Subject: Delivery robot for restaurants

Hello,

We make restaurant equipment and sell it through dealers, who install and repair it on site. Their customers are short of waiters. We want a wheeled robot that carries dishes from the kitchen to the table by itself. We expect to sell 2,000 a year. It is a mid-priced product: cost matters, but it works in front of guests.

It has three trays for 10 kg each, which waiters and guests must reach from either side. Each tray floor should offer at least 410 x 340 mm (round corners are fine), with 210 mm of free height between one tray and the next. Half a litre spilled on a level tray must not reach the electrics.

Dining rooms are tight. The body may be 550 mm wide and 1,300 mm high, and must turn round within a 650 mm circle. Empty, it may weigh 50 kg, so that two people can lift it.

Floors are hard, often freshly mopped, with ramps up to 4 degrees and door strips up to 8 mm. We want 1 m/s on the level, and from full speed a stop within 0.8 m on wet tiles. It must notice tables, people and the top of a stair.

Waiters give orders on a touch screen while standing, and the robot speaks to guests. People will lean on it: 150 N on a tray's rim or on the screen's top edge must neither break it nor tip it over. The stop button must take a 200 N blow from a palm.

It runs a shift of 8 hours and then charges on our existing 24 V dock. The dock presses two sprung contacts against the robot, one 22 mm above the other, their middle 132 mm above the floor. It supplies 29 V at 5 A and sends an infrared homing beam.

Dealers have only hand tools. They must be able to change the battery and reach the computer without laying the robot down.

Regards

# The design

**A body that turns among chairs**

The 650 mm turning circle decides the plan. I take a round base of 480 mm with two driven wheels on its middle line, steered by their difference in speed. The part that reaches furthest is the screen head, 272 mm ahead of the axle; its corners sweep a circle of 582 mm. With the axle 100 mm further back, as on a cart with castors only in front, the head alone would sweep 770 mm. A steered front wheel would need room to manoeuvre as well.

Loaded mass is 43 + 30 = 73 kg. On a 4 degree ramp, gaining 0.5 m/s², the robot needs 73 x (0.68 + 0.5) = 86 N, plus about 11 N of rolling drag. On 170 mm tyres that is 4.1 N m a wheel. A 24 V hub motor of 150 W gives 5 N m continuously and, at 135 rpm, 1.2 m/s. A geared motor could be smaller, but would add a gearbox to the noise and to the width inboard of the wheel. The hub motor lies almost wholly inside the tyre.

**Grip without lifting the castors**

Four castors and two rigid wheels would leave a drive wheel hanging over the first hollow, so the drive wheels are sprung, with 9 mm of travel down and 5 mm up. A trailing arm is the usual answer. With an 80 mm arm, though, 5 N m of braking would shift the wheel's load by 5 / 0.08 = 62 N, half of what it carries. I let each wheel slide straight up and down instead, on two 12 mm shafts 92 mm apart, so the drive torque leaves the load alone.

The spring is compressed by 22 mm at 4 N/mm, which makes 88 N; with the wheel's own weight the tyre presses with about 121 N. Two tyres give 242 N, out of 422 N for the empty robot. More preload would grip better, but would take weight off the castors. The tyre's middle stands 47.5 mm outside the shafts, so each ball bush carries 121 x 47.5 / (2 x 36) = 80 N from this, against a rating of 410 N.

The carrier is die-cast in aluminium A380, as are the motor's cup and cover. At 4,000 of each a year a die is reasonable, and only seats, joint faces and screw holes need machining.

A castor needs a circle of about 60 mm radius to swivel in, between tyre and skirt. That keeps its axis less than 120 mm from the centre line; I use 86 mm. The base is therefore narrow on its castors. Empty and with the castors trailing, a side push of 180 x 104 / 960 = 20 N at the top tray lifts the far pair. The robot then heels until a drive wheel meets its bump stop, about 5 mm in 71 mm or 4 degrees. With one bowl aboard it takes hardly more, so this can spill hot food on a guest, and castors at 120 mm would still yield to 26 N. An anti-roll bar must join the two carriers; its stiffness and its way past the battery have to be worked out. Two anti-tip rollers, 5 mm above the floor, stand 195 mm ahead of and behind the axle.

**Dishes between two uprights**

Four corner posts would stand in the way of hands. A single rear mast would carry the two upper trays as cantilevers, 2 x 100 N x 0.2 m = 40 N m all day, and leave the head without a support. I put one upright in front and one behind, so both sides stay open. Both are sawn from one aluminium 6063 extrusion, 240 mm wide, whose closed middle chamber is the cable duct. Its 5.5 mm web is thick enough to tap for the trays' M5 screws.

Sheet aluminium pans under the upper trays tie the uprights together, and this matters. A 150 N push square on the screen's top edge is 106 N rearward and 106 N down at 1,172 mm, about 98 N m at the feet. Shared by two steel feet, at the cable window where 74 x 4.76 mm is left, it makes 175 MPa against 235 MPa yield. One foot alone would yield.

The trays are moulded in ABS, 470 x 395 mm, ribbed underneath, with a floor 9 mm below the rim. That holds about 1.5 litres on the level. They repeat every 290 mm.

**Sheet steel inside, mouldings outside**

The chassis is two steel discs of 3.42 mm, joined by two walls and two posts. Everything is laser-cut and bent, which needs no tools of its own and lets holes move after the first batch. Most threads are pressed nuts; M3, and one M5, are tapped straight into the discs. The base's mouldings are ABS, mostly 2.5 to 3 mm thick, and drafted. Thermoformed covers would have cheaper tools, but the scanner slot, screw wells and speaker holes would all become trimming and gluing.

**Seeing, feeding and stopping**

A bought lidar hangs under the deck and scans at 230 mm through a slot in the front skirt. The slot's back is a V sloping at 31 degrees, so it sees 180 + 2 x 31 = 242 degrees. A depth camera looks up for table tops, an ultrasonic pair looks ahead, and two infrared sensors watch the floor.

The pack is 24 V, 15 Ah: 360 Wh for a mean of 40 W. Two flat dock plates, 60 mm long and 22 mm apart, forgive a sideways error in parking. A receiver above them homes on the beam.

On wet tiles, with friction of 0.3, the tyres hold 73 N; with rolling drag that is 1.15 m/s². From the motors' 1.2 m/s the robot would need 0.63 m and 1.04 s, so the controller caps it at 1 m/s, which takes 0.43 m and 0.87 s. One contact of the stop button therefore tells the controller to brake, while the other starts a timer that cuts the drives after 1.2 s, whatever the controller does.

The motor cables leave through the hollow axles and rise to the driver with slack for the travel. The head's lead rises in the front duct, the stop wires in the rear one. Plugs of different supply voltages have different shapes.

**Building and opening it**

Walls, castors and slides go on the bottom plate, then the shelf with driver and power board, the motors from below, the battery drawer from behind, and the deck. Computer, cover band, uprights, head, trays and skirts follow.

The battery's drawer ends in the rear panel. With four skirt screws and two drawer screws out and the leads unplugged, it slides to the rear. The bottom tray snaps off; under it a gasketed lid with eight screws opens the way to the computer.

**Against the brief**

The anti-roll bar, the floor camera, the larger base with its rear roller, the larger pack and the wheel brakes are not in the model below yet, and all of them hold up its release. Nor are the speed limits named here, which the controller's software must bring.

- Trays: met for floor and spacing. Flat floor 459 x 384 mm; 240 mm free at the worst place between trays, where the supports meet the uprights. The head overhangs the top tray and leaves 311 mm of its floor's depth open above; the buyer must say whether that will do. With 10 kg at its middle, a support would bear 100 x 396 / 4 / 189 = 52 MPa of 193 even without its lips; the plastic under the bottom tray is to be tested.
- Spill: the tray holds it on the level, and lid and column seals back it up. Sealing to be tested.
- Size: met. 480 mm wide, 1,179 mm high, 582 mm circle; the larger base may add up to 70 mm of width.
- Mass: met by estimate as modelled, 43 kg, which leaves 7 kg for the changes; these have yet to be weighed up.
- Speed and ramp: met in the dry, 1 m/s as capped, and 4.1 of 5 N m. On a wet ramp the tyres hold 73 N against 61 N for a steady climb, but less at its foot, where the wheels droop and the springs relax; to be tested.
- Wet stop: to be tested. From 1.2 m/s, 0.63 m would leave 0.14 s for reaction, barely one lidar scan; the cap at 1 m/s takes 0.43 m and leaves 0.37 s. Down a wet 4 degree ramp only (73 + 11 - 50) / 73 = 0.47 m/s² is left, and 1 m/s would take 1.1 m; the controller must hold it to 0.5 m/s there, which takes 0.27 m.
- Door strip: to be tested. The front roller, only 5 mm up, meets it first. From standstill, 8 mm asks about 250 N of the loaded front castors, and the tyres hold 145 N when dry. It needs a run-up, so strips are taken at 0.5 m/s.
- Orders and speech: met, by a 10.1 inch touch screen 1,110 mm up and two loudspeakers.
- Tables, people and stairs: missed for stairs, the rest to be tested. The floor sensors look 74 mm ahead of the front castors' contact while these trail, and a wet stop from 0.3 m/s takes 39 mm, which leaves 0.12 s for reaction. So the controller holds the robot to 0.3 m/s near stairs, which the dealer marks on its map. At full speed it would go over one that isn't marked, so a second depth camera must watch the floor from the head; its place, window and lead have to be worked out, and its reach on wet tiles is to be tested.
- Leaning on a tray's rim: it may heel a few degrees but does not tip, for the combined load falls 150 x 233 / 572 = 61 mm off centre if the hand bears straight down. A level push at the top tray tips it at 422 x 0.175 / 0.96 = 77 N or less; how far a lean may push sideways must be asked, and the base sized for it. The rim's strength is to be tested.
- Leaning on the head: missed when empty. The feet hold by the sum above, but with the castors trailing the robot goes over its rear pair at about 422 x 0.15 / 0.61 = 104 N, before the roller touches. Fully loaded, it stands with little to spare. The rear roller must stand further back, but even with its tread at the skirt, 0.22 m behind the axle, it would hold only about 422 x 0.20 / 0.57 = 148 N. So the base must grow too, within the 550 mm allowed; how far has to be worked out, for castors turned either way and without fouling ramps or dock. The plastic bezel and the thin wall flanges under the feet are to be tested.
- Palm on the stop button: ribs lead it into the column; to be tested.
- Shift: not met once the changes are in. As modelled, a new pack lasts 9 hours at the assumed mean of 40 W; 8 hours need 89% of its capacity. A second camera like the first takes 2 W, which leaves 360 / 8 - 42 = 3 W to hold both brakes off and nothing for the pack's ageing, so the pack must grow; how much depends on the brakes.
- Dock: met for the contacts, which sit at the given heights and are rated 10 A against 5 A; homing is to be tested. Whether 29 V, less the blocking diode's drop, fills the pack has to be worked out.
- Service: met, hand tools and upright: six screws and the strap's four nuts for the battery, eight screws for the computer's lid.
- Cost: not costed; parts and tools must be priced before release.

Two more weak spots are mine. There is no friction brake: without power the motors are shorted, and on a ramp the robot creeps, by estimate at about 0.15 m/s on 5 degrees. It can run into someone, so each wheel needs a spring-applied brake of over 73 x 0.68 x 0.085 / 2 = 2.1 N m, which costs width; where it fits and what it draws have to be worked out. And there is no bumper, so low things under the scanner's plane go unseen, a child's hand included; the floor camera must find them too. Nothing looks behind, so the robot first faces the place before the dock, turns on the spot and only then creeps back; without the floor camera, low things there go unseen too.

design.py (build123d, millimetres) builds the pieces and their assembly, and ends with product, the parts list, where each made piece names the folder of its shop programs. Its other words: bodies: what moves as one, the first standing still; joins: how the copies of a body hold; joints: a tree, each at 0 in the pose drawn; holds_by: the pair that keeps a setting, or hand, or load; stops: copies that meet at the end of a range; rolls: how it runs on the floor; springs: their two ends; cables: drawn only; order: each copy with the way it comes from, and how far; show: about six seconds of the product at work; along: threaded on before the wire is fixed; carries: the load of its use; yearly: how many are made in a year; spec: the ratings, loads, sizes and flows of such a product; drives: what moves each axis; tools: tool points with their payload. Part 1 of 4:

FILE: design.py
"""Three-tray restaurant delivery robot. It drives toward -y, and its left side is +x."""

from functools import cache
from itertools import pairwise
from math import cos, radians, sin, sqrt, tan

from build123d import *


# ---- Stock, walls and holes
PLATE_T, SHEET_T, FOOT_T, PAN_T, SUPPORT_T, PANEL_T, CLAMP_T = 3.42, 1.9, 4.76, 2.28, 2.66, 2.66, 3.04  # sheet gauges; each is bent at a radius of one thickness
WALL, THIN_WALL = 3, 2.5  # large and small mouldings
DRAFT = 0.6  # degrees
TAPER = tan(radians(DRAFT))
SEAM = 0.6  # gap between two covers
CLEAR = {3: 3.4, 4: 4.5, 5: 5.5, 6: 6.6, 8: 9}  # clearance holes for metric screws
PILOT = {2.9: 2.3, 3.5: 2.8}  # pilot holes for screws that form their thread in plastic
SUNK_HEAD = 2.24  # ISO 10642 head, in screw diameters
CLINCH_HOLE, STANDOFF_HOLE = {3: 4.2, 4: 5.4, 5: 6.4, 6: 8.75}, 4.2  # for self-clinching nuts and M3 standoffs
CLINCH_BODY = {3: (6.3, 1.5), 4: (7.9, 2), 5: (8.7, 2), 6: (11, 4)}  # diameter and height over the sheet
UP, DOWN, FORE, AFT, LEFT, RIGHT = (0, 0, 1), (0, 0, -1), (0, -1, 0), (0, 1, 0), (1, 0, 0), (-1, 0, 0)
SIDES = (1, -1)
ON_FLOOR, HANGING = (Align.CENTER, Align.CENTER, Align.MIN), (Align.CENTER, Align.CENTER, Align.MAX)


def four(x, y):
    """The corners of a centred rectangle."""
    return [(x, y), (-x, y), (-x, -y), (x, -y)]


# ---- Bought twin-wheel castor, by its data sheet
CASTOR_D = 60  # wheel diameter
CASTOR_W = 54  # width over both wheels
CASTOR_WW = 18.5  # width of one wheel
CASTOR_H = 79  # height from the floor to the face that seats on the product
CASTOR_OFF = 22  # axle's distance from the swivel axis
CASTOR_SEAT = 2  # thickness of the plate
CASTOR_RACE = 7  # height of the ball race under the plate
CASTOR_PLATE = 42  # side of the square plate
CASTOR_HX = 32  # spacing of the plate's holes, both ways
CASTOR_HOLE = 5  # screw holes in the plate
CASTOR_PIN = 8  # diameter of the swivel pin

# ---- Bought loudspeaker, by its data sheet
SPEAKER_W = 40  # frame's width, both ways
SPEAKER_DEEP = 18  # depth behind the flange
SPEAKER_CUT = 37  # cut-out
SPEAKER_PITCH = 33  # between the screw holes, both ways
SPEAKER_HOLE = 3.2  # screw hole
SPEAKER_TRAY = 8  # basket depth
SPEAKER_MAG = 30  # magnet diameter
SPEAKER_MAG_T = 6  # magnet thickness
SPEAKER_MAG_ID = 14  # magnet's hole
SPEAKER_PLATE = 2  # thickness of each steel plate at the magnet

# ---- Base covers
BASE_R = 240
SKIRT_Z, BAND_Z, BASE_TOP = 40, 300, 360
SLOT_Z, SLOT_H = 230, 40  # scanner slot: middle and mean height
SLOT_APEX, SLOT_ANGLE = -157, 31  # its back is a V
SLOT_SLOPE = tan(radians(SLOT_ANGLE))
LIDAR_Y, LIDAR_NOTCH = -178, 54
SERVICE_X, SERVICE_W, SERVICE_H = 183, 70, 30  # service covers in the slot's back
SERVICE_SCREWS = (SERVICE_X - 27, SERVICE_X + 27)
SERVICE_SEAT, SERVICE_POCKET = 9, 9  # depth of a screw's seat behind the slot's back, and its square pocket
SKIRT_WELL_X, SKIRT_WELL_Y, SKIRT_WELL_Z = 75, -95, 238  # the front skirt's two screws lie in wells in the slot's back
WELL_D, WELL_BOSS_D = 9.5, 14  # for the skirts' screws
DOWEL_D, DOWEL_L, DOWEL_HOLE = 8.5, 7, 9  # four moulded pegs locate the front skirt in the chassis tabs
SONAR_Z, SONAR_W, SONAR_H, SONAR_PITCH, SONAR_D = 275, 50, 27, 24, 16
SONAR_Y, SONAR_SCREW_X = -224, 36
SCOOP_Z, SCOOP_FLAT, SCOOP_R, SCOOP_LEAN = 182, 60, 65, 45  # camera scoop: lowest point, flat bottom, flanks
SCOOP = Location((0, -BASE_R, SCOOP_Z), (SCOOP_LEAN, 0, 0))
LENS_X, LENS_Y, LENS_D, LENS_CHAMFER = (-27, 2, 26), 13, 8.5, 1  # the camera's three holes, on the scoop
SCOOP_BLEND = 4  # from the scoop into the slot's floor
LAMP_Z, LAMP_D = 158, 7
STRIP_Z, STRIP_W, STRIP_H, STRIP_R = 175, 31, 215, 10  # side strips
STRIP_SCREWS = (STRIP_Z - 65, STRIP_Z + 65)
SPEAKER_Z, GRILLE_D, GRILLE_PITCH = 331, 2.2, 5.8
GRILLE_COLUMNS = (2, 5, 6, 7, 8, 7, 6, 5, 2)  # holes in each column
PANEL_Y, PANEL_W, PANEL_TOP = 228, 104, 225  # rear panel
PANEL_WINDOW_Z, PANEL_WINDOW = 149, (84, 86)
BAND_SCREWS = four(182, 55)  # under the lid
BAND_RIB_X, BAND_RIB_Y, BAND_RIB_H = 75, 75, 13
BAND_OPENING_Y, BAND_OPENING = 216, (110, 26, 3)  # for a foot and its cable
BAND_WINDOW = (340, 140, 10)  # the way to computer, controller and their plugs
LID, LID_SCREWS = (404, 188, 6), four(50, 87.5) + four(160, 87.5)  # it shuts the window and lies flush under the bottom tray
LID_INSERT = (4, 6)  # brass, M3; the holes are blind
LID_HOLE = 4  # wide for M3, to take up the band's shrinkage
GASKET, GASKET_W, GASKET_T, GASKET_GAP = (396, 162, 12), 8, 2, 1.5  # closed-cell foam, squeezed by a quarter
LID_Z = BASE_TOP - SHEET_T
COLUMN_SEAL_W, COLUMN_SEAL_T, COLUMN_SEAL_GAP = 128, 1.5, 1  # closed-cell foam round each opening, squeezed by a third
COLUMN_Z = BASE_TOP + COLUMN_SEAL_GAP

# ---- Trays
TRAY_W, TRAY_L, TRAY_R = 470, 395, 95
TRAY_RIM_H, TRAY_RIM_W, TRAY_DEPTH = 15, 4, 9
TRAY_H, TRAY_PITCH = 20, 290  # a tray's height over its ribs
TRAY_SEATS = [BASE_TOP + k * TRAY_PITCH for k in range(3)]
TRAY_SCREWS, TRAY_SCREW_HOLE = four(150, 110), 3.6
TRAY_RIB, TRAY_RIBS_X, TRAY_RIBS_Y = 1.8, (0, 60, 120, 180), (0, 27.5, 55, 82.5, 110, 155)
SUPPORT_W, SUPPORT_LIP, SUPPORT_END_W, SUPPORT_END_H = 340, 14, 220, 30
SUPPORT_SCREW_X, SUPPORT_SCREW_DROP = (-48, -20, 20, 48), 20
SUPPORT_Y_PLAY = 0.3  # at each end, between support and cover
COVER_SCREW_X, COVER_SCREW_DROP, COVER_SCREW_HEAD = 34, 27, 7  # their heads are the ledge on which a support hangs
STUD_BALL, STUD_DROP, STUD_THREAD, CATCH_D, CATCH_L = 6, 5, 7, 10, 9  # the bottom tray snaps on with four ball studs in rubber catches

# ---- Uprights
COLUMN_W, COLUMN_Y = 240, 200  # width, and the flat inner side; the outer side continues the base
COLUMN_WALL, COLUMN_WEB, DUCT_W = 2.8, 5.5, 114
COVER_Y = COLUMN_Y - SHEET_T
FRONT_TOP, REAR_TOP, CAP_Z, CAP_R, CAP_BLEND = 1021, 1018, 952, 20, 2
CAP_SCREWS = [(-30, CAP_Z - 12), (30, CAP_Z - 12)]
HATCH_Z, HATCH_W, HATCH_H, HATCH_R = 989, 100, 46, 6
HATCH_SCREWS = [(x, HATCH_Z + z) for x, z in (*four(41, 15), (0, -15))]
LABEL_Z, LABEL_W, LABEL_H, LABEL_R, LABEL_DEPTH = 457, 68, 130, 5, 0.5  # recess for the rating label
STOP_Y, STOP_HOLE = 219, 16.2
STOP = Location((0, STOP_Y, REAR_TOP - TAPER * (STOP_Y - COLUMN_Y)), (-DRAFT, 0, 0))  # square to the cap's drafted top
STOP_HEAD, STOP_RISE, STOP_TRAVEL, STOP_COLLAR = 29, 19, 4, 9
STOP_RIB_X, STOP_RIB = 17, 1.9  # two ribs lead a blow on the button down to the column
CAP_TIE, CAP_TIE_GAP = 1.2, 0.5  # a rib ties each screw boss of the cap to its back and roof: its free edge, and that edge's gap to the column's web
LEG_Y, LEG_W = COLUMN_Y + COLUMN_WEB, 104  # the legs of feet and head bracket lie against the web
FOOT_TOP, FOOT_W, FOOT_TOE = 430, 196, 150
FOOT_LEG_SCREWS = [(x, 398 + z) for x, z in four(35, 18)]
FOOT_WINDOW_Z = 333
FOOT_RELIEF, FOOT_RELIEF_R = 7, 6  # a round relief before the bend, where the leg leaves the sole
HEAD_CABLE_D, STOP_CABLE_D, STOP_CABLE_X = 7, 4, 7.5
CLIP_REACH = 11  # a clip or in-line socket holds its cable so far off its seat
HEAD_SOCKET_Z, STOP_SOCKET_Z, INLINE_L = 1024, 950, 22  # the mouths of the in-line sockets at the top of each duct

# ---- Head and neck; their own z is the way the screen looks, their y runs up the screen
HEAD_LEAN, HEAD_Y, HEAD_Z = 45, -202.5, 1109.5
HEAD = Location((0, HEAD_Y, HEAD_Z), (90 - HEAD_LEAN, 0, 0))
HEAD_W, HEAD_H, HEAD_R, HEAD_DEPTH = 288, 196, 55, 36
BEZEL_T, GLASS_T, GLASS_INSET = 4, 1.1, 2.5
GLASS_ROOM, TAPE_T, TAPE_WINDOW = 1, 0.8, (221, 140)  # the glass lies on foam tape
HEAD_SIDE, HEAD_SIDE_IN = 24, 3.5  # depth of the white side, and how far it leans in
HEAD_BACK = (220, 156, 30)  # the flat back
SCREEN_W, SCREEN_H = 217, 136  # 10.1 inch
DISPLAY_W, DISPLAY_H, DISPLAY_T = 229, 149, 6
DISPLAY_PAD, DISPLAY_PAD_X, DISPLAY_GAP = (12, 140, 1.5), 86, 1  # the clamp squeezes two foam strips by a third
CLAMP_Z = -BEZEL_T - DISPLAY_T - DISPLAY_GAP
CLAMP_SCREWS, SHELL_SCREWS, SHELL_SEAT = four(80, 81), four(126, 45), 14
HEAD_BOARD, HEAD_BOARD_Y, HEAD_BOARD_HOLES, HEAD_STANDOFF = (110, 64), 27, four(50, 27), 8
HEAD_BOARD_SCREWS = [(x, HEAD_BOARD_Y + y) for x, y in HEAD_BOARD_HOLES]
SPACERS = [(x, y - 33) for x, y in four(40, 19)]  # M4 hexagon spacers carry the display clamp on the head bracket
SPACER_L, SPACER_AF, SPACER_THREAD, SPACER_HOLE = 40, 7, 10, 8.5
BRACKET_DEPTH = SPACER_L + CLAMP_T - CLAMP_Z
HEAD_CABLE_Y, FLAT_CABLE_Y, HEAD_CABLE_HOLE = -63, 67, 25  # the head's plug passes this hole
HEAD_LOOP_X, HEAD_LOOP_Y, HEAD_LOOP_Z = -110, (-85, -28), -20  # the head's lead lies in a loop, which pulls out for plugging in
TOUCH_TAIL, TOUCH_SLOT = (36, 81), (16, 4, 1.5)  # the touch sensor's flat tail passes tape, bezel and clamp beside the display
DISPLAY_CLAMP = (190, 174, 8)
NECK_CROWN, NECK_EDGE, NECK_BACK = 36.3, 58.8, 82  # depths behind the glass
NECK_START, NECK_END, NECK_R = -96, -1, 20
BRACKET_FOOT, BRACKET_Z, BRACKET_END = 960, 987, -7  # head bracket
BRACKET_SCREWS = [(x, BRACKET_Z + z) for x, z in four(35, 15)]

# ---- Chassis, all of it
PLATE_Z, PLATE_R, DECK_R = CASTOR_H, 232, 230
PLATE_TOP, DECK_TOP = PLATE_Z + PLATE_T, 300
DECK_Z = DECK_TOP - PLATE_T
TAB_W, TAB_DROP = 24, 24  # tabs for the skirts, and their holes below the sheet's top
LOW_TAB, HIGH_TAB = (40, 212, PLATE_TOP - TAB_DROP), (150, 168, DECK_TOP - TAB_DROP)
WALL_X, WALL_FLANGE, WALL_NUT_X = 96, 22, 83
WALL_FOOT, WALL_WAIST, WALL_NOSE = 118, 91, 200  # half lengths below, at and above the slot
WALL_LOW_Y, WALL_MID_Y, WALL_END_Y = 103, 45, (162, 187)
WALL_SCREWS = four(WALL_NUT_X, WALL_LOW_Y) + four(WALL_NUT_X, WALL_MID_Y)
DECK_SCREWS = four(WALL_NUT_X, WALL_MID_Y)
FOOT_SCREWS = [(s * WALL_NUT_X, y) for s in SIDES for y in WALL_END_Y]  # through the deck into the walls
FOOT_DECK_SCREWS = [(s * 22, 176) for s in SIDES]
POST_X, POST_Y, POST_W, POST_SCREW_X = 226, 15, 40, 213
SHELF_TOP, SHELF_FRONT, SHELF_REAR, SHELF_LIP = 205, -88, 188, 24
SHELF_SCREW_Y, SHELF_SCREW_Z, SHELF_TAB_W = 75, 190, 20
BATTERY = (140, 220, 100)
BATTERY_PLAY = 0.5  # to each of the drawer's bent and coated lips
BATTERY_Z = PLATE_TOP + PANEL_T
DRAWER_SCREWS, DRAWER_TAIL_W = [(s * 60, 194) for s in SIDES], 136
DRAWER_GRIP, DRAWER_GRIP_Z = (70, 18), 209  # a slot for the fingers
DRAWER_PIN_Y, DRAWER_PIN_D, DRAWER_PIN_L, DRAWER_NOSE = -150, 7, 3, -162  # the drawer's forked nose slides under a shoulder screw's head
STRAP_W, STRAP_STUD_Y, PAD_T = 40, 126, 3
PAD, PAD_R = (STRAP_W - 4, BATTERY[1] - 30, PAD_T + 1), 4  # the strap squeezes it by a quarter
STRAP_STUDS = four(10, STRAP_STUD_Y)
DOCK_Z, DOCK_PITCH, DOCK_SCREW_X, DOCK_TAIL = 132, 22, 28, 12
ROCKER_AT, JACK_AT, RECEIVER_AT = (-27, 174), (28, 174), (0, 174)
RECEIVER_D, RECEIVER_L = 12, 18  # it homes on the dock's infrared beams
DROP_SENSORS, DROP_SENSOR, DROP_SLOT, DROP_SCREW_X = [(s * 76, -200) for s in SIDES], (17, 10, 10), (14, 7), 12  # they look at the floor ahead of the front castors
DROP_SCREWS = [(x + s * DROP_SCREW_X, y) for x, y in DROP_SENSORS for s in SIDES]
LIDAR_TOP, LIDAR_BASE, LIDAR_SIDE = 280, 23, 60
LIDAR_SCREWS = [(x, LIDAR_Y + y) for x, y in four(22, 22)]
LIDAR_BRACKET_SCREWS = [(x, LIDAR_Y + y) for x, y in four(53, 18)]
CAMERA = (90, 25, 25)
CAMERA_BACK, CAMERA_SCREW_X = 35.5, 22.5  # its back lies so far behind the scoop; the holes leave each lens 66 degrees
SPEAKER_X = 228
SPEAKER_BRACKET_SCREWS = [(192, s * 14) for s in SIDES]
COMPUTER, COMPUTER_SCREWS = (120, 100, 42), four(48, 56)
DRIVER, DRIVER_Y = (97, 150, 31), -10
DRIVER_SCREWS = [(x, DRIVER_Y + y) for x, y in four(35, 70)]
BOARD_T, BOARD_R, STANDOFF_L = 1.6, 3, 10
POWER_BOARD, POWER_AT, POWER_HOLES = (170, 110), (0, 128), [*four(80, 50), (0, 50), (0, -50)]
POWER_Z = SHELF_TOP - PAN_T + STANDOFF_L
POWER_PLUGS = {"battery": (62, 40), "panel": (26, 47), "receiver": (-58, 49), "driver": (62, -20), "left brake": (62, -48), "right brake": (28, -48), "computer": (-28, -44), "controller": (-52, -44)}
CONTROL_BOARD, CONTROL_AT, CONTROL_HOLES = (70, 70), (-135, 0), four(30, 30)
CONTROL_Z = DECK_Z + STANDOFF_L
CONTROL_PLUGS = {"power": (-12, 28), "driver": (12, 28), "stop": (28, 15), "computer": (28, 0), "skirt": (12, -28), "floor": (-12, -28)}
GROMMET_HOLE, MOTOR_CABLE_X, MOTOR_CABLE_D = 20, 80, 6
MOTOR_GROMMETS, MOTOR_GROMMET_HOLE, MOTOR_GROMMET_BORE = [(s * 72, 0) for s in SIDES], 30, 25  # a motor's plug passes the fitted grommet
SENSOR_WAY, COMPUTER_WAY, CONTROL_WAY = (-30, -122), (-28, 84), (-56, 84)
DECK_GROMMETS = [SENSOR_WAY, COMPUTER_WAY, CONTROL_WAY]
SKIRT_SOCKET_AT, SKIRT_SOCKET, SKIRT_LEAD_X, SKIRT_CLIP_Y = (-140, 50), (18, 11, 14), -118, -120  # sonar and lamp plug in under the deck, behind the front skirt's edge
PLUGS = {
    "Power plug": (16, 8), "Logic plug": (12, 9), "Motor plug": (22, 9), "Head plug": (16, 9), "Signal plug": (12, 6), "Serial plug": (10, 7), "Speaker plug": (9, 5), "Stop plug": (11, 8), "Skirt plug": (14, 7),
}
PLUG_IN, PLUG_OUT, PLUG_GRIP = 6, 8, 0.02  # a plug's length in its socket and outside it, and its interference
HOSTS = {
    "Servo driver": Pos(0, DRIVER_Y, SHELF_TOP),
    "Computer": Pos(0, 0, DECK_TOP),
    "Skirt socket": Pos(*SKIRT_SOCKET_AT, DECK_TOP),
    "Head socket": Pos(0, -LEG_Y - FOOT_T - CLIP_REACH, HEAD_SOCKET_Z),
    "Stop socket": Location((STOP_CABLE_X, LEG_Y + CLIP_REACH, STOP_SOCKET_Z), (0, 0, 180)),
}
MOTOR_PORT_X, BUS_PORT_Y, SPEAKER_LEAD_Y = 38, 56, 16.5
SOCKETS = {  # the plug, its host, the place on the host, the way that the socket looks, and its long side
    "driver": ("Power plug", "Servo driver", (25, BUS_PORT_Y, DRIVER[2]), UP, LEFT),
    "left": ("Motor plug", "Servo driver", (MOTOR_PORT_X, -DRIVER_Y, DRIVER[2]), UP, AFT),
    "right": ("Motor plug", "Servo driver", (-MOTOR_PORT_X, -DRIVER_Y, DRIVER[2]), UP, FORE),
    "bus": ("Signal plug", "Servo driver", (-28, BUS_PORT_Y, DRIVER[2]), UP, LEFT),
    "computer": ("Logic plug", "Computer", (COMPUTER_WAY[0], COMPUTER[1] / 2, 22), AFT, LEFT),
    "head": ("Head plug", "Computer", (0, -COMPUTER[1] / 2, 30), FORE, LEFT),
    "camera": ("Signal plug", "Computer", (SENSOR_WAY[0] + 3, -COMPUTER[1] / 2, 19), FORE, LEFT),
    "lidar": ("Signal plug", "Computer", (SENSOR_WAY[0] + 3, -COMPUTER[1] / 2, 28), FORE, LEFT),
    "controller": ("Serial plug", "Computer", (-COMPUTER[0] / 2, 0, 25), RIGHT, AFT),
    "left speaker": ("Speaker plug", "Computer", (COMPUTER[0] / 2, SPEAKER_LEAD_Y, SPEAKER_Z - DECK_TOP), LEFT, UP),
    "right speaker": ("Speaker plug", "Computer", (-COMPUTER[0] / 2, SPEAKER_LEAD_Y, SPEAKER_Z - DECK_TOP), RIGHT, UP),
    "skirt": ("Skirt plug", "Skirt socket", (0, 0, -SKIRT_SOCKET[2]), DOWN, LEFT),
    "neck": ("Head plug", "Head socket", (0, 0, 0), UP, LEFT),
    "stop": ("Stop plug", "Stop socket", (0, 0, 0), UP, LEFT),
}

# ---- Castors and anti-tip rollers
CASTORS = four(86, 148)
CASTOR_SCREWS = [(x + a, y + b) for x, y in CASTORS for a, b in four(CASTOR_HX / 2, CASTOR_HX / 2)]
ROLLER_Y, ROLLER_D, ROLLER_W, ROLLER_Z = -195, 40, 18, 25
ROLLER_PLATE, ROLLER_HOLES = (50, 36, 4), four(18, 12)  # a socket has room beside the fork's cheeks
ROLLER_SCREWS = [(x, ROLLER_Y + y) for x, y in ROLLER_HOLES]
REAR_ROLLER_SCREWS = [(x, -y) for x, y in ROLLER_SCREWS]
SUNK_SCREWS = CASTOR_SCREWS + REAR_ROLLER_SCREWS  # flush, for the battery drawer slides over them

# ---- Drive wheels; a motor's own z runs outward along its axle from the tyre's middle, and its x is down
TRACK, TYRE_D, TYRE_W, TYRE_SHOULDER = 350, 170, 48, 8
AXLE_Z = TYRE_D / 2
CUP_D, CUP_MOUTH, CUP_FACE, CUP_FLOOR = 128, -18, 23, 19.5
CUP_DRAFT, CUP_BORE, CUP_STEP = 1, 116, 14  # the magnet ring's seat and shoulder
CUP_SCREW_R, CUP_SCREWS, CUP_RIBS = 61, 6, 6
OUTER_BEARING, OUTER_BEARING_Z = (15, 32, 9, 20.4), 8  # 6002: bore, outside, width, inner ring
INNER_BEARING, INNER_BEARING_Z = (17, 35, 10, 22.8), -19  # 6003
BEARING_GRIP, SHAFT_PLAY = 0.02, 0.02  # the outer rings turn and are pressed in, N7; the inner rings stand and slide on, g6
WAVE_WASHER, WAVE_WASHER_H = (15.3, 18.6, 0.25), 1  # takes up the end play and preloads both bearings; 1.9 high when free
AXLE_SHOULDER = OUTER_BEARING_Z - WAVE_WASHER_H
STATOR_PLAY = 0.04  # for retaining compound; a flat takes the torque
SEAL, SEAL_Z = (17, 30, 7), -27
HUB_COVER_T, HUB_BOSS_D, HUB_SPIGOT = 3.5, 43, 3
STATOR_D, STATOR_Z, STATOR_L, STATOR_SLOTS, MAGNETS = 104, -11, 24, 27, 30
HALL_ANGLES = [(k + 0.5) * 360 / STATOR_SLOTS for k in (3, 6, 9)]  # in every third slot's mouth, 120 electrical degrees apart
HALL_R, HALL_SENSOR, HALL_BOARD_Z = STATOR_D / 2 - 0.9, (1.6, 4, 3), STATOR_Z - 3 - BOARD_T
AXLE_D, AXLE_END, AXLE_FLAT, AXLE_FLAT_END, AXLE_BORE = 16, -71, 6.5, -28.5, 9  # the 6003 and the seal pass the clamped end freely
AXLE_CONE = (-28, -26)  # leads the seal's lip on to its track
AXLE_COLLAR, AXLE_SEAT, AXLE_SEAT_FLAT = 22, 20, 9
AXLE_BORE_END, AXLE_SLOT_W, AXLE_SLOT = 2, 8, (-17, 2)  # the cable's way out

# ---- Suspension, all of it. Each wheel slides straight up and down, so that neither braking nor driving changes its load.
GUIDE_X, GUIDE_Y, GUIDE_D, GUIDE_L, GUIDE_THREAD, GUIDE_HOLE = 127.5, 46, 12, 86, 12, 6.2
GUIDES, GUIDE_TOP = [(0, s * GUIDE_Y) for s in SIDES], PLATE_TOP + GUIDE_L
BUSH_D, BUSH_L, BUSH_PLAY = 21, 30, 0.02  # linear ball bushes, two on each shaft, set in retaining compound
BUFFER_D, BUFFER_T = 26, 3
DROOP, BUMP = 9, 5  # travel into a hollow, and over a sill
CARRIER_W, TOWER_D, BRIDGE_T, CARRIER_WALL, CARRIER_DRAFT = 38, 30, 14, 4.5, 1
CARRIER_Z, CARRIER_TOP = PLATE_TOP + BUFFER_T + DROOP, GUIDE_TOP - BUFFER_T - BUMP
CLAMP_HOLES, CLAMP_THREAD, AXLE_CAP = four(11, 15), 14, (38.1, 48, 12.7)
AXLE_SCREW_D = 5  # the cap's screws are tightened crosswise to 4 N m
CLAMP_BOSS, SADDLE_CORE = (13, 41, 5), (19, 6)  # a boss runs over the axle from screw to screw, and its core leaves two saddles
CLAMP_CORE_D, PILOT_CORE_D = 4, 8  # core pins for the screws' holes and, between the inner saddles, for the spring's boss
AXLE_CAP_TOP, AXLE_CAP_GAP = AXLE_Z - AXLE_FLAT, 0.5  # the cap bears on the axle's flat and stands clear of the carrier, so that it squeezes
SADDLE_Z = AXLE_CAP_TOP + AXLE_CAP_GAP
SPRING_D, SPRING_WIRE, SPRING_COILS, SPRING_FREE = 24, 2.5, 10, 82  # 4 N/mm and 88 N; with the wheel's own weight 121 N at the tyre
SPRING_Z = CARRIER_Z + BRIDGE_T
SPRING_FITTED = GUIDE_TOP - SPRING_Z
SPRING_PILOT = (5.3, 18, 8)  # a spacer in the spring's upper end; the carrier has a boss of its size


# ---- Shapes that recur


def facing(at, way):
    return Plane(at, z_dir=way).location


def rod(at, way, d, length):
    return Solid.make_cylinder(d / 2, length, Plane(at, z_dir=way))


def peg(at, way, d, length, draft=DRAFT):
    """A drafted boss or core pin, d across at its start; it widens along its way, or narrows if the draft is negative."""
    return Solid.make_cone(d / 2, d / 2 + length * tan(radians(draft)), length, Plane(at, z_dir=way))


def countersink(at, way, d):
    """The cone for an ISO 10642 screw that goes in along way."""
    return Solid.make_cone(SUNK_HEAD * d / 2, d / 2, (SUNK_HEAD - 1) * d / 2, Plane(at, z_dir=way))


def outline(*corners):
    """A face through corners (u, v) or (u, v, radius)."""
    turn = sum(a[0] * b[1] - a[1] * b[0] for a, b in pairwise([*corners, corners[0]]))
    with BuildSketch() as shape:
        Polygon(*[c[:2] for c in corners][:: 1 if turn > 0 else -1], align=None)
        for u, v, radius in (c for c in corners if len(c) == 3):
            fillet(shape.vertices().sort_by_distance((u, v, 0))[0], radius)
    return shape.sketch


def mirrored(*half):
    """The corners of an outline that is symmetric about u = 0, from its right half."""
    return [*half, *[(-c[0], *c[1:]) for c in reversed(half) if c[0]]]


def bent(t, *corners):
    """The section of a bent sheet. One face runs through the corners, and the metal lies to its left."""
    points = [Vector(c) for c in corners]
    lefts = [(b - a).normalized().rotate(Axis.Z, 90) for a, b in pairwise(points)]
    shifts = [lefts[0], *[(m + n) / (1 + m.dot(n)) for m, n in pairwise(lefts)], lefts[-1]]
    radii = [(), *[(2 * t,) if m.cross(n).Z > 0 else (t,) for m, n in pairwise(lefts)], ()]
    near = [(p.X, p.Y, *r) for p, r in zip(points, radii)]
    far = [(p.X + t * s.X, p.Y + t * s.Y, *[3 * t - v for v in r]) for p, s, r in zip(points, shifts, radii)]
    return outline(*near, *reversed(far))


def turned(*corners):
    """Half of a round piece's section, (radius, z), to revolve about z."""
    return Plane.XZ * outline(*corners)


def discs(places, d, plane=Plane.XY):
    with BuildSketch(plane) as shape:
        with Locations(*places):
            Circle(d / 2)
    return shape.sketch


def pierce(shape):
    """Cuts a sketch right through the piece that is being built."""
    extrude(shape, 2000, both=True, mode=Mode.SUBTRACT)


def across(y):
    """The upright plane at y with the robot's x and z; its normal points forward."""
    return Plane.XZ.offset(-y)


def on_circle(x, r=BASE_R):
    return sqrt(r * r - x * x)


def slot_back(x):
    return SLOT_APEX + SLOT_SLOPE * abs(x)


# ---- Base covers


def slot_room(grow=0):
    """The scanner slot, or with grow the slot and its walls."""
    reach, apex = BASE_R + 20, SLOT_APEX + grow / cos(radians(SLOT_ANGLE))
    half = [SLOT_H / 2 + grow - TAPER * (y + BASE_R / 2) for y in (-reach, reach)]
    with BuildPart() as room:
        extrude(Plane.YZ * outline((-reach, SLOT_Z - half[0]), (reach, SLOT_Z - half[1]), (reach, SLOT_Z + half[1]), (-reach, SLOT_Z + half[0])), reach + 1, both=True)
        extrude(outline(*mirrored((0, apex), (reach, apex + SLOT_SLOPE * reach), (reach, 1 - reach))), BASE_TOP, mode=Mode.INTERSECT)
    return room.part


def scoop_room(lift=0):
    """The groove in the slot's lip through which the camera looks up."""
    r = SCOOP_R - lift
    with BuildPart() as room:
        with BuildSketch(Plane.XZ):
            with Locations((0, SCOOP_R)):
                SlotCenterToCenter(SCOOP_FLAT, 2 * r)
        extrude(amount=70, both=True)
    with BuildPart() as placed:
        add(SCOOP * room.part)
        Box(BASE_R, 3 * BASE_R, SLOT_Z, align=ON_FLOOR, mode=Mode.INTERSECT)
    return placed.part


def service_room(side):
    """The window for a service cover, deeper at its two screws."""
    x0, x1, half = SERVICE_X - SERVICE_W / 2, SERVICE_X + SERVICE_W / 2, SERVICE_W / 2 - (SERVICE_X - SERVICE_SCREWS[0])
    (a, b), seats = SERVICE_SCREWS, [slot_back(x) + SERVICE_SEAT for x in SERVICE_SCREWS]
    plan = [(x0, slot_back(x0) - 2), (x1, slot_back(x1) - 2), (x1, seats[1]), (b - half, seats[1]), (b - half, slot_back(b - half) + 6), (a + half, seats[0]), (x0, seats[0])]
    with BuildPart() as room:
        extrude(Plane.XY.offset(SLOT_Z) * outline(*[(side * x, y) for x, y in plan]), SERVICE_H / 2, both=True)
    return room.part


def skirt_wall(front):
    """Half of the base's side wall."""
    with BuildPart() as wall:
        with BuildSketch(Plane.XY.offset(SKIRT_Z)):
            Circle(BASE_R)
            Circle(BASE_R - WALL, mode=Mode.SUBTRACT)
            split(bisect_by=across(-SEAM / 2 if front else SEAM / 2), keep=Keep.TOP if front else Keep.BOTTOM)
        extrude(amount=BAND_Z - SEAM - SKIRT_Z)
    return wall.part


def skirt_points(end):
    """Where the pegs of the front skirt (-1) or the screws of the rear one (1) meet the chassis tabs."""
    return [(s * x, end * y, z) for x, y, z in (LOW_TAB, HIGH_TAB) for s in SIDES]


def front_seats():
    """Where the front skirt's screws meet the shelf's tabs."""
    return [(s * SKIRT_WELL_X, SKIRT_WELL_Y, SKIRT_WELL_Z) for s in SIDES]


def front_wells():
    return [peg((x, y - WALL, z), FORE, WELL_D, 25) for x, y, z in front_seats()]


def service_seats():
    return [(s * x, slot_back(x) + SERVICE_SEAT, SLOT_Z) for s in SIDES for x in SERVICE_SCREWS]


def make_front_skirt():
    sonar = [(s * SONAR_SCREW_X, SONAR_Y, SONAR_Z) for s in SIDES]
    with BuildPart() as skirt:
        add(slot_room(WALL))
        for at in skirt_points(-1):  # pegs on bosses
            add([peg(at, FORE, DOWEL_D + 2, 40), peg(at, AFT, DOWEL_D, DOWEL_L, -2)])
        for at in front_seats():
            add(peg(at, FORE, WELL_BOSS_D, 25))
        for at in sonar:
            add(peg(at, FORE, 6.5, 20))
        for x, y, z in service_seats():  # each boss hangs on a rib that bridges the window
            with BuildSketch(across(y + 10)):
                with Locations((x, z)):
                    Rectangle(1.8, SLOT_H)
                    Circle(3)
            extrude(amount=22, taper=-DRAFT)
        Cylinder(BASE_R - WALL / 2, BASE_TOP, align=ON_FLOOR, mode=Mode.INTERSECT)
        add(skirt_wall(True))
        add(slot_room(), mode=Mode.SUBTRACT)
        with BuildSketch(Plane.XY.offset(SLOT_Z)):  # the skirt slides on past the lidar
            with Locations((0, LIDAR_Y)):
                Circle(LIDAR_NOTCH / 2)
            add(outline(*mirrored((LIDAR_NOTCH / 2, LIDAR_Y), (LIDAR_NOTCH / 2 + 1, LIDAR_Y + 50))))
        extrude(amount=SLOT_H, both=True, mode=Mode.SUBTRACT)
        add(scoop_room(), mode=Mode.SUBTRACT)
        for side in SIDES:
            add(service_room(side), mode=Mode.SUBTRACT)
        with BuildSketch(across(WALL + 3 - BASE_R)):
            with Locations((0, SONAR_Z)):
                SlotOverall(SONAR_W, SONAR_H)
            with Locations((0, LAMP_Z)):
                Circle(LAMP_D / 2)
        extrude(amount=10, mode=Mode.SUBTRACT)
        for x, y, z in sonar:
            add(peg((x, y, z), FORE, PILOT[2.9], on_circle(abs(x) + 1.5, BASE_R - WALL) + y, -0.5), mode=Mode.SUBTRACT)
        for x, y, z in skirt_points(-1):  # cored against sink marks
            add(peg((x, y + DOWEL_L, z), FORE, DOWEL_D - 3, on_circle(abs(x) + DOWEL_D / 2, BASE_R - WALL) + y + DOWEL_L, -0.5), mode=Mode.SUBTRACT)
        add([*front_wells(), *[rod(at, FORE, CLEAR[4], WALL) for at in front_seats()]], mode=Mode.SUBTRACT)
        for at in service_seats():
            add(peg(at, AFT, PILOT[2.9], 8.5, -0.5), mode=Mode.SUBTRACT)
    return skirt.part


def strip_outline(grow):
    """A side strip, seen from the side: (y, z)."""
    low, high, end = STRIP_Z - STRIP_H / 2 - grow, STRIP_Z + STRIP_H / 2 + grow, STRIP_W + grow
    return Plane.YZ * outline((-grow, low - TAPER * end), (end, low, STRIP_R + grow), (end, high, STRIP_R + grow), (-grow, high + TAPER * end))


def rear_wells():
    """The wells for the rear skirt's screws"""
    return [peg((x, y + WALL, z), AFT, WELL_D, 40) for x, y, z in skirt_points(1)]


def panel_window(grow=0):
    with BuildPart() as window:
        with BuildSketch(across(PANEL_Y + 0.5)):
            with Locations((0, PANEL_WINDOW_Z)):
                RectangleRounded(PANEL_WINDOW[0] + 2 * grow, PANEL_WINDOW[1] + 2 * grow, 8 + grow)
        extrude(amount=-15, taper=-2)
    return window.part


def make_rear_skirt():
    with BuildPart() as skirt:
        add(panel_window(THIN_WALL))  # collar round the rear panel
        for at in skirt_points(1):
            add(peg(at, AFT, WELL_BOSS_D, 40))
        Cylinder(BASE_R - WALL / 2, BASE_TOP, align=ON_FLOOR, mode=Mode.INTERSECT)
        add(skirt_wall(False))
        pierce(strip_outline(SEAM / 2))
        add(panel_window(), mode=Mode.SUBTRACT)
        add(rear_wells(), mode=Mode.SUBTRACT)
        for at in skirt_points(1):
            add(rod(at, AFT, CLEAR[4], WALL), mode=Mode.SUBTRACT)
    return skirt.part


def make_side_strip():
    lap = BASE_R - WALL - 0.2  # its flange lies behind both skirts
    with BuildPart() as strip:
        with BuildPart():
            extrude(strip_outline(5), BASE_R)
            Cylinder(lap, BAND_Z, align=ON_FLOOR, mode=Mode.INTERSECT)
        with BuildPart():
            extrude(strip_outline(-SEAM / 2), BASE_R + 1)
            Cylinder(BASE_R, BAND_Z, align=ON_FLOOR, mode=Mode.INTERSECT)
        Cylinder(lap - 1.3, BAND_Z, align=ON_FLOOR, mode=Mode.SUBTRACT)
        with BuildPart(mode=Mode.SUBTRACT):
            extrude(strip_outline(-2.5), BASE_R)
            Cylinder(BASE_R - THIN_WALL, BAND_Z, align=ON_FLOOR, mode=Mode.INTERSECT)
        for z in STRIP_SCREWS:
            add(peg((POST_X, POST_Y, z), LEFT, 7, BASE_R - POST_X - 2))
            add(peg((POST_X, POST_Y, z), LEFT, PILOT[3.5], BASE_R - POST_X - 3.5, -0.5), mode=Mode.SUBTRACT)
    return strip.part


def service_pockets():
    with BuildPart() as pockets:
        for x in SERVICE_SCREWS:
            with BuildSketch(across(slot_back(x) + SERVICE_SEAT - 2)):
                with Locations((x, 0)):
                    RectangleRounded(SERVICE_POCKET, SERVICE_POCKET, 1)
            extrude(amount=14, taper=-1)
    return pockets.part


def service_front(shift=0):
    """All that lies before the slot's back at a service cover."""
    x0, x1 = SERVICE_X - 80, SERVICE_X + 80
    with BuildPart() as front:
        extrude(outline((x0, slot_back(x0) + shift), (x1, slot_back(x1) + shift), (x1, -BASE_R), (x0, -BASE_R)), 80, both=True)
    return front.part


def make_service_cover():
    with BuildPart() as cover:
        with BuildSketch(across(0)):
            with Locations((SERVICE_X, 0)):
                RectangleRounded(SERVICE_W - SEAM, SERVICE_H - SEAM, 1)
        extrude(amount=100)
        add(service_front(THIN_WALL), mode=Mode.INTERSECT)
        for x in SERVICE_SCREWS:
            with BuildSketch(across(slot_back(x) + SERVICE_SEAT)):
                with Locations((x, 0)):
                    RectangleRounded(SERVICE_POCKET + 4, SERVICE_POCKET + 4, 2)
            extrude(amount=14, taper=-1)
        add(service_front(), mode=Mode.SUBTRACT)
        add(service_pockets(), mode=Mode.SUBTRACT)
        pierce(discs([(x, 0) for x in SERVICE_SCREWS], 3.2, Plane.XZ))
    return cover.part


def make_camera_insert():
    with BuildPart() as insert:
        add(scoop_room(0.1))
        Cylinder(BASE_R, SLOT_Z, align=ON_FLOOR, mode=Mode.INTERSECT)
        add(slot_room(), mode=Mode.SUBTRACT)
        add(scoop_room(2), mode=Mode.SUBTRACT)
        floor = insert.faces().filter_by(GeomType.PLANE).sort_by(Axis.Z)[-1]
        lip = [edge for edge in floor.edges() if abs(edge.center().X) < 1]
        fillet(min(lip, key=lambda edge: edge.center().Y), SCOOP_BLEND)
        pierce(discs([(x, LENS_Y) for x in LENS_X], LENS_D, Plane(SCOOP)))
        add([SCOOP * peg((x, LENS_Y, 2 - LENS_CHAMFER), UP, LENS_D, 2 * LENS_CHAMFER, 45) for x in LENS_X], mode=Mode.SUBTRACT)
    return insert.part


def make_sonar_bezel():
    lap = BASE_R - WALL - 0.1
    with BuildPart() as bezel:
        for grow, r in ((-0.15, BASE_R), (2, lap)):  # face, and a flange behind the skirt
            with BuildPart():
                with BuildSketch(across(10 - BASE_R)):
                    SlotOverall(SONAR_W + 2 * grow, SONAR_H + 2 * grow)
                extrude(amount=12)
                Cylinder(r, 100, mode=Mode.INTERSECT)
        Cylinder(lap - 1.1, 100, mode=Mode.SUBTRACT)
        for s in SIDES:
            add(peg((s * SONAR_PITCH / 2, 7 - BASE_R, 0), FORE, SONAR_D + 0.4, 8, 5), mode=Mode.SUBTRACT)
    return bezel.part


def grille_holes():
    return [((k - len(GRILLE_COLUMNS) // 2) * GRILLE_PITCH, SPEAKER_Z + (j - (count - 1) / 2) * GRILLE_PITCH) for k, count in enumerate(GRILLE_COLUMNS) for j in range(count)]


def band_body(inset=0):
    r, h = BASE_R - inset, BASE_TOP - inset - BAND_Z
    with BuildPart() as body:
        edge, top = r - TAPER * h, BAND_Z + h
        corner = [(edge + TAPER, top - 1), (edge - 1, top)] if inset else [(edge, top, 1)]
        revolve(turned((0, BAND_Z), (r, BAND_Z), *corner, (0, top)), Axis.Z)
    return body.part


def band_wells():
    """The wells through which the band is screwed to the deck"""
    return [peg((x, y, DECK_TOP + WALL), UP, 11, BASE_TOP - DECK_TOP) for x, y in BAND_SCREWS]


def lid_recess(grow=0):
    """The seats of lid and gasket, or with grow the seats and their walls"""
    with BuildPart() as recess:
        for (width, length, radius), z, room in ((LID, LID_Z, SEAM), (GASKET, LID_Z - GASKET_GAP, 1)):
            with BuildSketch(Plane.XY.offset(z - grow)):
                RectangleRounded(width + 2 * (room + grow), length + 2 * (room + grow), radius + room + grow)
            extrude(amount=BASE_TOP - z + grow, taper=-DRAFT)
    return recess.part


def band_pockets():
    """Blind holes for the lid's inserts and the bottom tray's catches"""
    d, length = LID_INSERT
    return [peg((x, y, LID_Z), DOWN, d, length + 1.5, -0.55) for x, y in LID_SCREWS] + [peg((x, y, BASE_TOP), DOWN, CATCH_D, CATCH_L, -0.55) for x, y in TRAY_SCREWS]


def make_band():
    under, well_x = BASE_TOP - WALL, BAND_SCREWS[0][0]
    with BuildPart() as band:
        add(band_body())
        add(band_body(WALL), mode=Mode.SUBTRACT)
        with BuildSketch(Plane.XY.offset(under)):  # ribs under the bottom tray
            with GridLocations(0, 2 * BAND_RIB_Y, 1, 2):
                Rectangle(2 * well_x, TRAY_RIB)
            with GridLocations(2 * well_x, 0, 2, 1):
                Rectangle(TRAY_RIB, 270)
            with GridLocations(2 * BAND_RIB_X, 2 * BAND_RIB_Y + 115, 2, 2):
                Rectangle(TRAY_RIB, 115)
        extrude(amount=-BAND_RIB_H, taper=DRAFT)
        add(lid_recess(WALL))
        for places, z, d in ((BAND_SCREWS, DECK_TOP, 16), (LID_SCREWS, LID_Z - LID_INSERT[1] - 3.5, 8), (TRAY_SCREWS, BASE_TOP - CATCH_L - 2, CATCH_D + 4)):
            add([peg((x, y, z), UP, d, under - z) for x, y in places])
        add([lid_recess(), *band_wells(), *band_pockets()], mode=Mode.SUBTRACT)
        pierce(discs(BAND_SCREWS, CLEAR[4]))
        with BuildSketch(Plane.XY.offset(BASE_TOP)):
            RectangleRounded(*BAND_WINDOW)
            with GridLocations(0, 2 * BAND_OPENING_Y, 1, 2):
                RectangleRounded(*BAND_OPENING)
        extrude(amount=-BAND_RIB_H, mode=Mode.SUBTRACT)
        for side in SIDES:
            extrude(discs(grille_holes(), GRILLE_D, Plane.YZ.offset(side * (BASE_R - 3))), 5, both=True, mode=Mode.SUBTRACT)
    return band.part


def make_lid():
    with BuildPart() as lid:
        with BuildSketch():
            RectangleRounded(*LID)
            add(discs(LID_SCREWS, LID_HOLE), mode=Mode.SUBTRACT)
        extrude(amount=SHEET_T)
    return lid.part


def make_lid_gasket():
    """Runs round the window and the band's screw wells"""
    width, length, radius = GASKET
    with BuildPart() as gasket:
        with BuildSketch():
            RectangleRounded(width, length, radius)
            RectangleRounded(width - 2 * GASKET_W, length - 2 * GASKET_W, radius - GASKET_W, mode=Mode.SUBTRACT)
        extrude(amount=GASKET_T)
    return gasket.part


def make_column_seal():
    """Lies under an upright's duct, round the band's opening"""
    with BuildPart() as seal:
        with BuildSketch():
            Circle(BASE_R - 0.5)
            add(outline(*mirrored((COLUMN_SEAL_W / 2, COVER_Y), (COLUMN_SEAL_W / 2, BASE_R))), mode=Mode.INTERSECT)
            with Locations((0, BAND_OPENING_Y)):
                RectangleRounded(*BAND_OPENING, mode=Mode.SUBTRACT)
        extrude(amount=COLUMN_SEAL_T)
    return seal.part


# ---- Trays


def make_tray():
    floor, rim = TRAY_H - TRAY_DEPTH, TRAY_H - TRAY_RIM_H
    under = floor - WALL
    with BuildPart() as tray:
        with BuildSketch(Plane.XY.offset(rim)):
            RectangleRounded(TRAY_W, TRAY_L, TRAY_R)
        extrude(amount=TRAY_RIM_H, taper=1)
        for z, depth in ((floor, TRAY_DEPTH), (under, rim - under)):
            with BuildSketch(Plane.XY.offset(z)):
                RectangleRounded(TRAY_W - 2 * TRAY_RIM_W, TRAY_L - 2 * TRAY_RIM_W, TRAY_R - TRAY_RIM_W)
            extrude(amount=depth, taper=-2, mode=Mode.SUBTRACT)
        fillet(tray.edges().group_by(Axis.Z)[-1], 1)
        fillet(tray.edges().filter_by_position(Axis.Z, floor - 0.01, floor + 0.01), 1.5)
        for ribs, plane, reach, corner in ((TRAY_RIBS_X, Plane.YZ, TRAY_L / 2, TRAY_W / 2), (TRAY_RIBS_Y, Plane.XZ, TRAY_W / 2, TRAY_L / 2)):
            for place in sorted({s * v for v in ribs for s in SIDES}):
                end = reach - TRAY_R + on_circle(max(abs(place) - corner + TRAY_R, 0), TRAY_R - 2.5)
                with BuildPart():
                    extrude(plane.offset(place) * outline(*mirrored((end - 45, 0), (end, rim + 0.5), (end, under + 0.5))), TRAY_RIB, both=True)
                    side_view = Plane.XZ if plane == Plane.YZ else Plane.YZ.rotated((0, 0, 180))
                    half = [TRAY_RIB / 2 - TAPER * (under - z) for z in (-1, floor)]
                    extrude(side_view * outline((place - half[0], -1), (place + half[0], -1), (place + half[1], floor), (place - half[1], floor)), TRAY_W, both=True, mode=Mode.INTERSECT)
        for x, y in TRAY_SCREWS:
            add(peg((x, y, 0), UP, 6.5, under))
            add(peg((x, y, 0), UP, PILOT[2.9], under, -0.5), mode=Mode.SUBTRACT)
    return tray.part


def make_tray_support():
    """A pan under each upper tray that ties the uprights together"""
    t, x, y, flat = SUPPORT_T, SUPPORT_W / 2, COVER_Y - SUPPORT_Y_PLAY, 100
    with BuildPart() as support:
        half = [(x - 2 * t, flat + 24, 4), (SUPPORT_END_W / 2, y - 18, 10), (SUPPORT_END_W / 2, y - 2 * t)]
        extrude(outline(*mirrored(*[(u, -v, *r) for u, v, *r in reversed(half)], *half)), -t)
        extrude(Plane.XZ * bent(t, (x, -SUPPORT_LIP), (x, 0), (-x, 0), (-x, -SUPPORT_LIP)), flat, both=True)
        extrude(Plane.YZ * bent(t, (y, -SUPPORT_END_H), (y, 0), (-y, 0), (-y, -SUPPORT_END_H)), SUPPORT_END_W / 2, both=True)
        with BuildSketch():
            with Locations(*four(x - 2 * t, flat + 1.5)):  # bend reliefs
                SlotOverall(8, 3)
            with GridLocations(150, 0, 2, 1):
                RectangleRounded(90, 110, 15)
            add(discs(TRAY_SCREWS, TRAY_SCREW_HOLE))
        extrude(amount=-t, mode=Mode.SUBTRACT)
        pierce(discs([(u, -SUPPORT_SCREW_DROP) for u in SUPPORT_SCREW_X], CLEAR[5], Plane.XZ))
        half, top = COVER_SCREW_HEAD / 2 + 0.2, COVER_SCREW_HEAD / 2 - COVER_SCREW_DROP
        notch = mirrored((half + 2, -SUPPORT_END_H - 0.5), (half, -COVER_SCREW_DROP - 0.5), (half, top, 2))
        for s in SIDES:  # flared notches drop over the cover screws' heads
            pierce(Plane.XZ * outline(*[(s * COVER_SCREW_X + u, *rest) for u, *rest in notch]))
    return support.part


# ---- Uprights


def column_section():
    """The extrusion of both uprights: a closed cable duct, and two wings that the inner cover closes. The inside is"""
    inner, half = BASE_R - COLUMN_WALL, COLUMN_W / 2
    with BuildSketch() as section:
        Circle(BASE_R)
        add(outline(*mirrored((half, COLUMN_Y), (half, BASE_R + 1))), mode=Mode.INTERSECT)
        fillet(section.vertices().group_by(Axis.Y)[-1], 1)
        with BuildSketch(mode=Mode.SUBTRACT) as rooms:
            add(outline(*mirrored((DUCT_W / 2, LEG_Y), (DUCT_W / 2, BASE_R))))
            for s in SIDES:
                add(outline(*[(s * x, y) for x, y in ((DUCT_W / 2 + COLUMN_WALL, COLUMN_Y - 3), (half - 6, COLUMN_Y - 3), (half - 6, BASE_R), (DUCT_W / 2 + COLUMN_WALL, BASE_R))]))
            Circle(inner, mode=Mode.INTERSECT)
            fillet(rooms.vertices(), 1.5)
    return section.sketch


def support_screws():
    return [(x, z - SUPPORT_SCREW_DROP) for z in TRAY_SEATS[1:] for x in SUPPORT_SCREW_X]


def cover_screws():
    return [(s * COVER_SCREW_X, z - COVER_SCREW_DROP) for z in TRAY_SEATS[1:] for s in SIDES]


def column(top, sunk, d):
    """An upright at the rear; sunk: the places of its upper countersunk screws."""
    with BuildPart() as upright:
        extrude(Plane.XY.offset(COLUMN_Z) * column_section(), top - COLUMN_Z)
        for places, size in ((FOOT_LEG_SCREWS, 6), (sunk, d)):
            for x, z in places:
                add([rod((x, COLUMN_Y, z), AFT, CLEAR[size], COLUMN_WEB), countersink((x, COLUMN_Y, z), AFT, size)], mode=Mode.SUBTRACT)
        for places, size in ((support_screws(), 5), (cover_screws(), 4)):
            extrude(discs(places, size, across(COLUMN_Y)), -COLUMN_WEB, mode=Mode.SUBTRACT)
    return upright.part


def make_front_column():
    return column(FRONT_TOP, BRACKET_SCREWS, 6)


def make_rear_column():
    return column(CAP_Z, CAP_SCREWS, 4)

def make_front_cover():
    with BuildPart() as cover:
        extrude(across(COLUMN_Y) * outline(*mirrored((COLUMN_W / 2, COLUMN_Z, 1), (COLUMN_W / 2, FRONT_TOP, 1))), SHEET_T)
        pierce(discs(support_screws(), CLEAR[5], Plane.XZ))
        pierce(discs(cover_screws(), CLEAR[4], Plane.XZ))
    return cover.part


def make_rear_cover():
    with BuildPart() as cover:
        with BuildSketch(across(COLUMN_Y)):
            add(outline(*mirrored((COLUMN_W / 2, COLUMN_Z, 1), (COLUMN_W / 2, REAR_TOP, CAP_R))))
            with Locations((0, HATCH_Z)):
                RectangleRounded(HATCH_W, HATCH_H, HATCH_R, mode=Mode.SUBTRACT)
        extrude(amount=SHEET_T)
        pierce(discs(support_screws(), CLEAR[5], Plane.XZ))
        pierce(discs(cover_screws(), CLEAR[4], Plane.XZ))
        with BuildSketch(across(COVER_Y)):
            with Locations((0, LABEL_Z)):
                RectangleRounded(LABEL_W, LABEL_H, LABEL_R)
        extrude(amount=-LABEL_DEPTH, mode=Mode.SUBTRACT)
    return cover.part


def cap_body(inset=0, bottom=CAP_Z):
    with BuildPart() as body:
        face = across(COLUMN_Y) * outline(*mirrored((COLUMN_W / 2 - inset, CAP_Z - 50), (COLUMN_W / 2 - inset, REAR_TOP - inset, CAP_R - inset)))
        extrude(face, COLUMN_Y - BASE_R - 1, taper=DRAFT)
        with Locations((0, 0, bottom)):
            Cylinder(BASE_R - inset, 200, align=ON_FLOOR, mode=Mode.INTERSECT)
    return body.part


def stop_seat():
    """The panel hole for a 16 mm stop button."""
    return peg(STOP.position - (0, 0, COLUMN_WALL + 0.3), UP, STOP_HOLE, 40)


def make_rear_cap():
    inner = BASE_R - COLUMN_WALL
    hatch = [(x, COVER_Y + WALL, z) for x, z in HATCH_SCREWS]
    tongues = [(x, LEG_Y, z) for x, z in CAP_SCREWS]
    with BuildPart() as cap:
        for at in hatch:  # bosses for brass inserts
            add(peg(at, AFT, 7.5, 40, 0.5))
        with BuildSketch(across(COVER_Y + WALL)):
            with Locations(*[(s * STOP_RIB_X, CAP_Z) for s in SIDES]):
                Rectangle(STOP_RIB - 2 * TAPER * (inner - COLUMN_Y), REAR_TOP - COLUMN_WALL / 2 - CAP_Z, align=(Align.CENTER, Align.MIN))
        ribs = extrude(amount=COLUMN_Y - BASE_R, taper=-DRAFT, mode=Mode.PRIVATE)
        add(ribs & cap_body(1))
        Cylinder(BASE_R - 1.5, 2 * REAR_TOP, align=ON_FLOOR, mode=Mode.INTERSECT)
        with BuildPart():
            add(cap_body())
            back = faces().filter_by(GeomType.CYLINDER).sort_by(SortBy.AREA)[-1]
            fillet(back.edges().filter_by(lambda edge: edge.center().Z > CAP_Z + 1), CAP_BLEND)
            add(cap_body(COLUMN_WALL, CAP_Z - 1), mode=Mode.SUBTRACT)
        for x, y, z in tongues:  # these reach down into the column
            with BuildPart():
                add(peg((x, y, z), AFT, 9.5, 40, 0.5))
                with BuildSketch(across(y + CAP_TIE_GAP)):
                    with Locations((x, z)):
                        Rectangle(CAP_TIE, REAR_TOP - COLUMN_WALL / 2 - z, align=(Align.CENTER, Align.MIN))
                extrude(amount=y - BASE_R, taper=-DRAFT)
                with BuildPart():
                    extrude(across(COLUMN_Y) * outline((x - 9, z - 8, 4), (x + 9, z - 8, 4), (x + 9, CAP_Z + 5), (x - 9, CAP_Z + 5)), -50)
                    Cylinder(inner - 1.7, 2 * REAR_TOP, align=ON_FLOOR, mode=Mode.SUBTRACT)
                revolve(turned((0, z - 20), (inner - 0.2, z - 20), (inner - 0.2, CAP_Z), (inner + 1, CAP_Z), (inner + 1, REAR_TOP), (0, REAR_TOP)), Axis.Z, mode=Mode.INTERSECT)
        for places, d in ((hatch, 4), (tongues, 5)):
            for x, y, z in places:
                add(peg((x, y, z), AFT, d, on_circle(abs(x) + d / 2, inner - 1) - y, -0.55), mode=Mode.SUBTRACT)
        add(stop_seat(), mode=Mode.SUBTRACT)
    return cap.part


def make_hatch():
    with BuildPart() as hatch:
        with BuildSketch():
            RectangleRounded(HATCH_W - SEAM, HATCH_H - SEAM, HATCH_R - SEAM / 2)
        extrude(amount=-WALL, taper=2)
        for x, z in HATCH_SCREWS:
            add([rod((x, z - HATCH_Z, 0), DOWN, CLEAR[3], WALL), countersink((x, z - HATCH_Z, 0), DOWN, 3)], mode=Mode.SUBTRACT)
    return hatch.part


def make_foot():
    """Carries an upright on the deck"""
    back, flat = LEG_Y + FOOT_T, LEG_Y - FOOT_T
    with BuildPart() as foot:
        extrude(Plane.YZ * bent(FOOT_T, (FOOT_TOE, DECK_TOP), (back, DECK_TOP), (back, FOOT_TOP)), LEG_W / 2, both=True)
        extrude(Plane.XY.offset(DECK_TOP) * outline(*mirrored((FOOT_W / 2, FOOT_TOE, 6), (FOOT_W / 2, flat - 3, 6), (LEG_W / 2, flat - FOOT_RELIEF, FOOT_RELIEF_R), (LEG_W / 2, flat))), FOOT_T)
        for s in SIDES:  # lead-in for the column
            pierce(Plane.XZ * outline((s * LEG_W / 2, FOOT_TOP - 8), (s * (LEG_W / 2 - 4), FOOT_TOP), (s * LEG_W / 2, FOOT_TOP)))
        with BuildSketch(across(LEG_Y)):
            with Locations((0, FOOT_WINDOW_Z + 4)):
                RectangleRounded(30, 32, 8)
        extrude(amount=-FOOT_T, mode=Mode.SUBTRACT)
        pierce(discs(FOOT_LEG_SCREWS, CLINCH_HOLE[6], Plane.XZ))
        pierce(discs(FOOT_SCREWS + FOOT_DECK_SCREWS, CLEAR[6]))
    return foot.part


# ---- Head and neck


def make_head_bracket():
    """Leans out of the front column and carries the head"""
    face, end = -LEG_Y - FOOT_T, (HEAD * Pos(0, BRACKET_END, -BRACKET_DEPTH)).position
    knee = end.Z - (end.Y - face) / tan(radians(HEAD_LEAN))
    with BuildPart() as bracket:
        extrude(Plane.YZ * bent(FOOT_T, (end.Y, end.Z), (face, knee), (face, BRACKET_FOOT)), LEG_W / 2, both=True)
        pierce(discs(BRACKET_SCREWS, CLINCH_HOLE[6], Plane.XZ))
        extrude(discs(SPACERS, CLEAR[4], Plane(HEAD).offset(-BRACKET_DEPTH)), -FOOT_T, mode=Mode.SUBTRACT)
    return bracket.part


def neck_body(inset=0):
    start, end = NECK_START - 30, NECK_END - inset
    with BuildPart() as body:
        for y in (start, end):
            lean = inset + TAPER * (y - NECK_START - 25)
            half, edge = COLUMN_W / 2 - lean, -NECK_EDGE - lean * 0.7
            with BuildSketch(across(y)):
                with BuildLine():
                    Polyline((half, edge), (half, lean - NECK_BACK), (-half, lean - NECK_BACK), (-half, edge))
                    ThreePointArc((-half, edge), (0, -NECK_CROWN - lean - 0.3), (half, edge))
                make_face()
        loft(ruled=True)
        for s in SIDES:
            r, x = NECK_R - inset, COLUMN_W / 2 - inset - 0.2
            pierce(outline((s * x, end - r - 20), (s * x, end, r), (s * (x - r - 5), end), (s * (x - r - 5), end + 5), (s * (x + 5), end + 5), (s * (x + 5), end - r - 20)))
    return body.part


def column_corner():
    """The front column and its cover, as the neck sees them."""
    return HEAD.inverse() * Solid.make_box(400, 200, 200, Plane((-200, 0.1 - COVER_Y - 200, FRONT_TOP + 0.1 - 200)))


def neck_holes():
    """Places and sizes of the holes in the neck's front and back"""
    return [(at, SPACER_HOLE) for at in SPACERS] + [((0, HEAD_CABLE_Y), HEAD_CABLE_HOLE)], [(at, 9) for at in SPACERS]


def neck_moulding():
    with BuildPart() as neck:
        add(neck_body())
        add(neck_body(THIN_WALL), mode=Mode.SUBTRACT)
        add(column_corner(), mode=Mode.SUBTRACT)
    return neck.part


def make_neck():
    with BuildPart() as neck:
        add(neck_moulding())
        for holes, way in zip(neck_holes(), (UP, DOWN)):
            for (x, y), d in holes:
                add(rod((x, y, -BRACKET_DEPTH), way, d, 40), mode=Mode.SUBTRACT)
    return neck.part
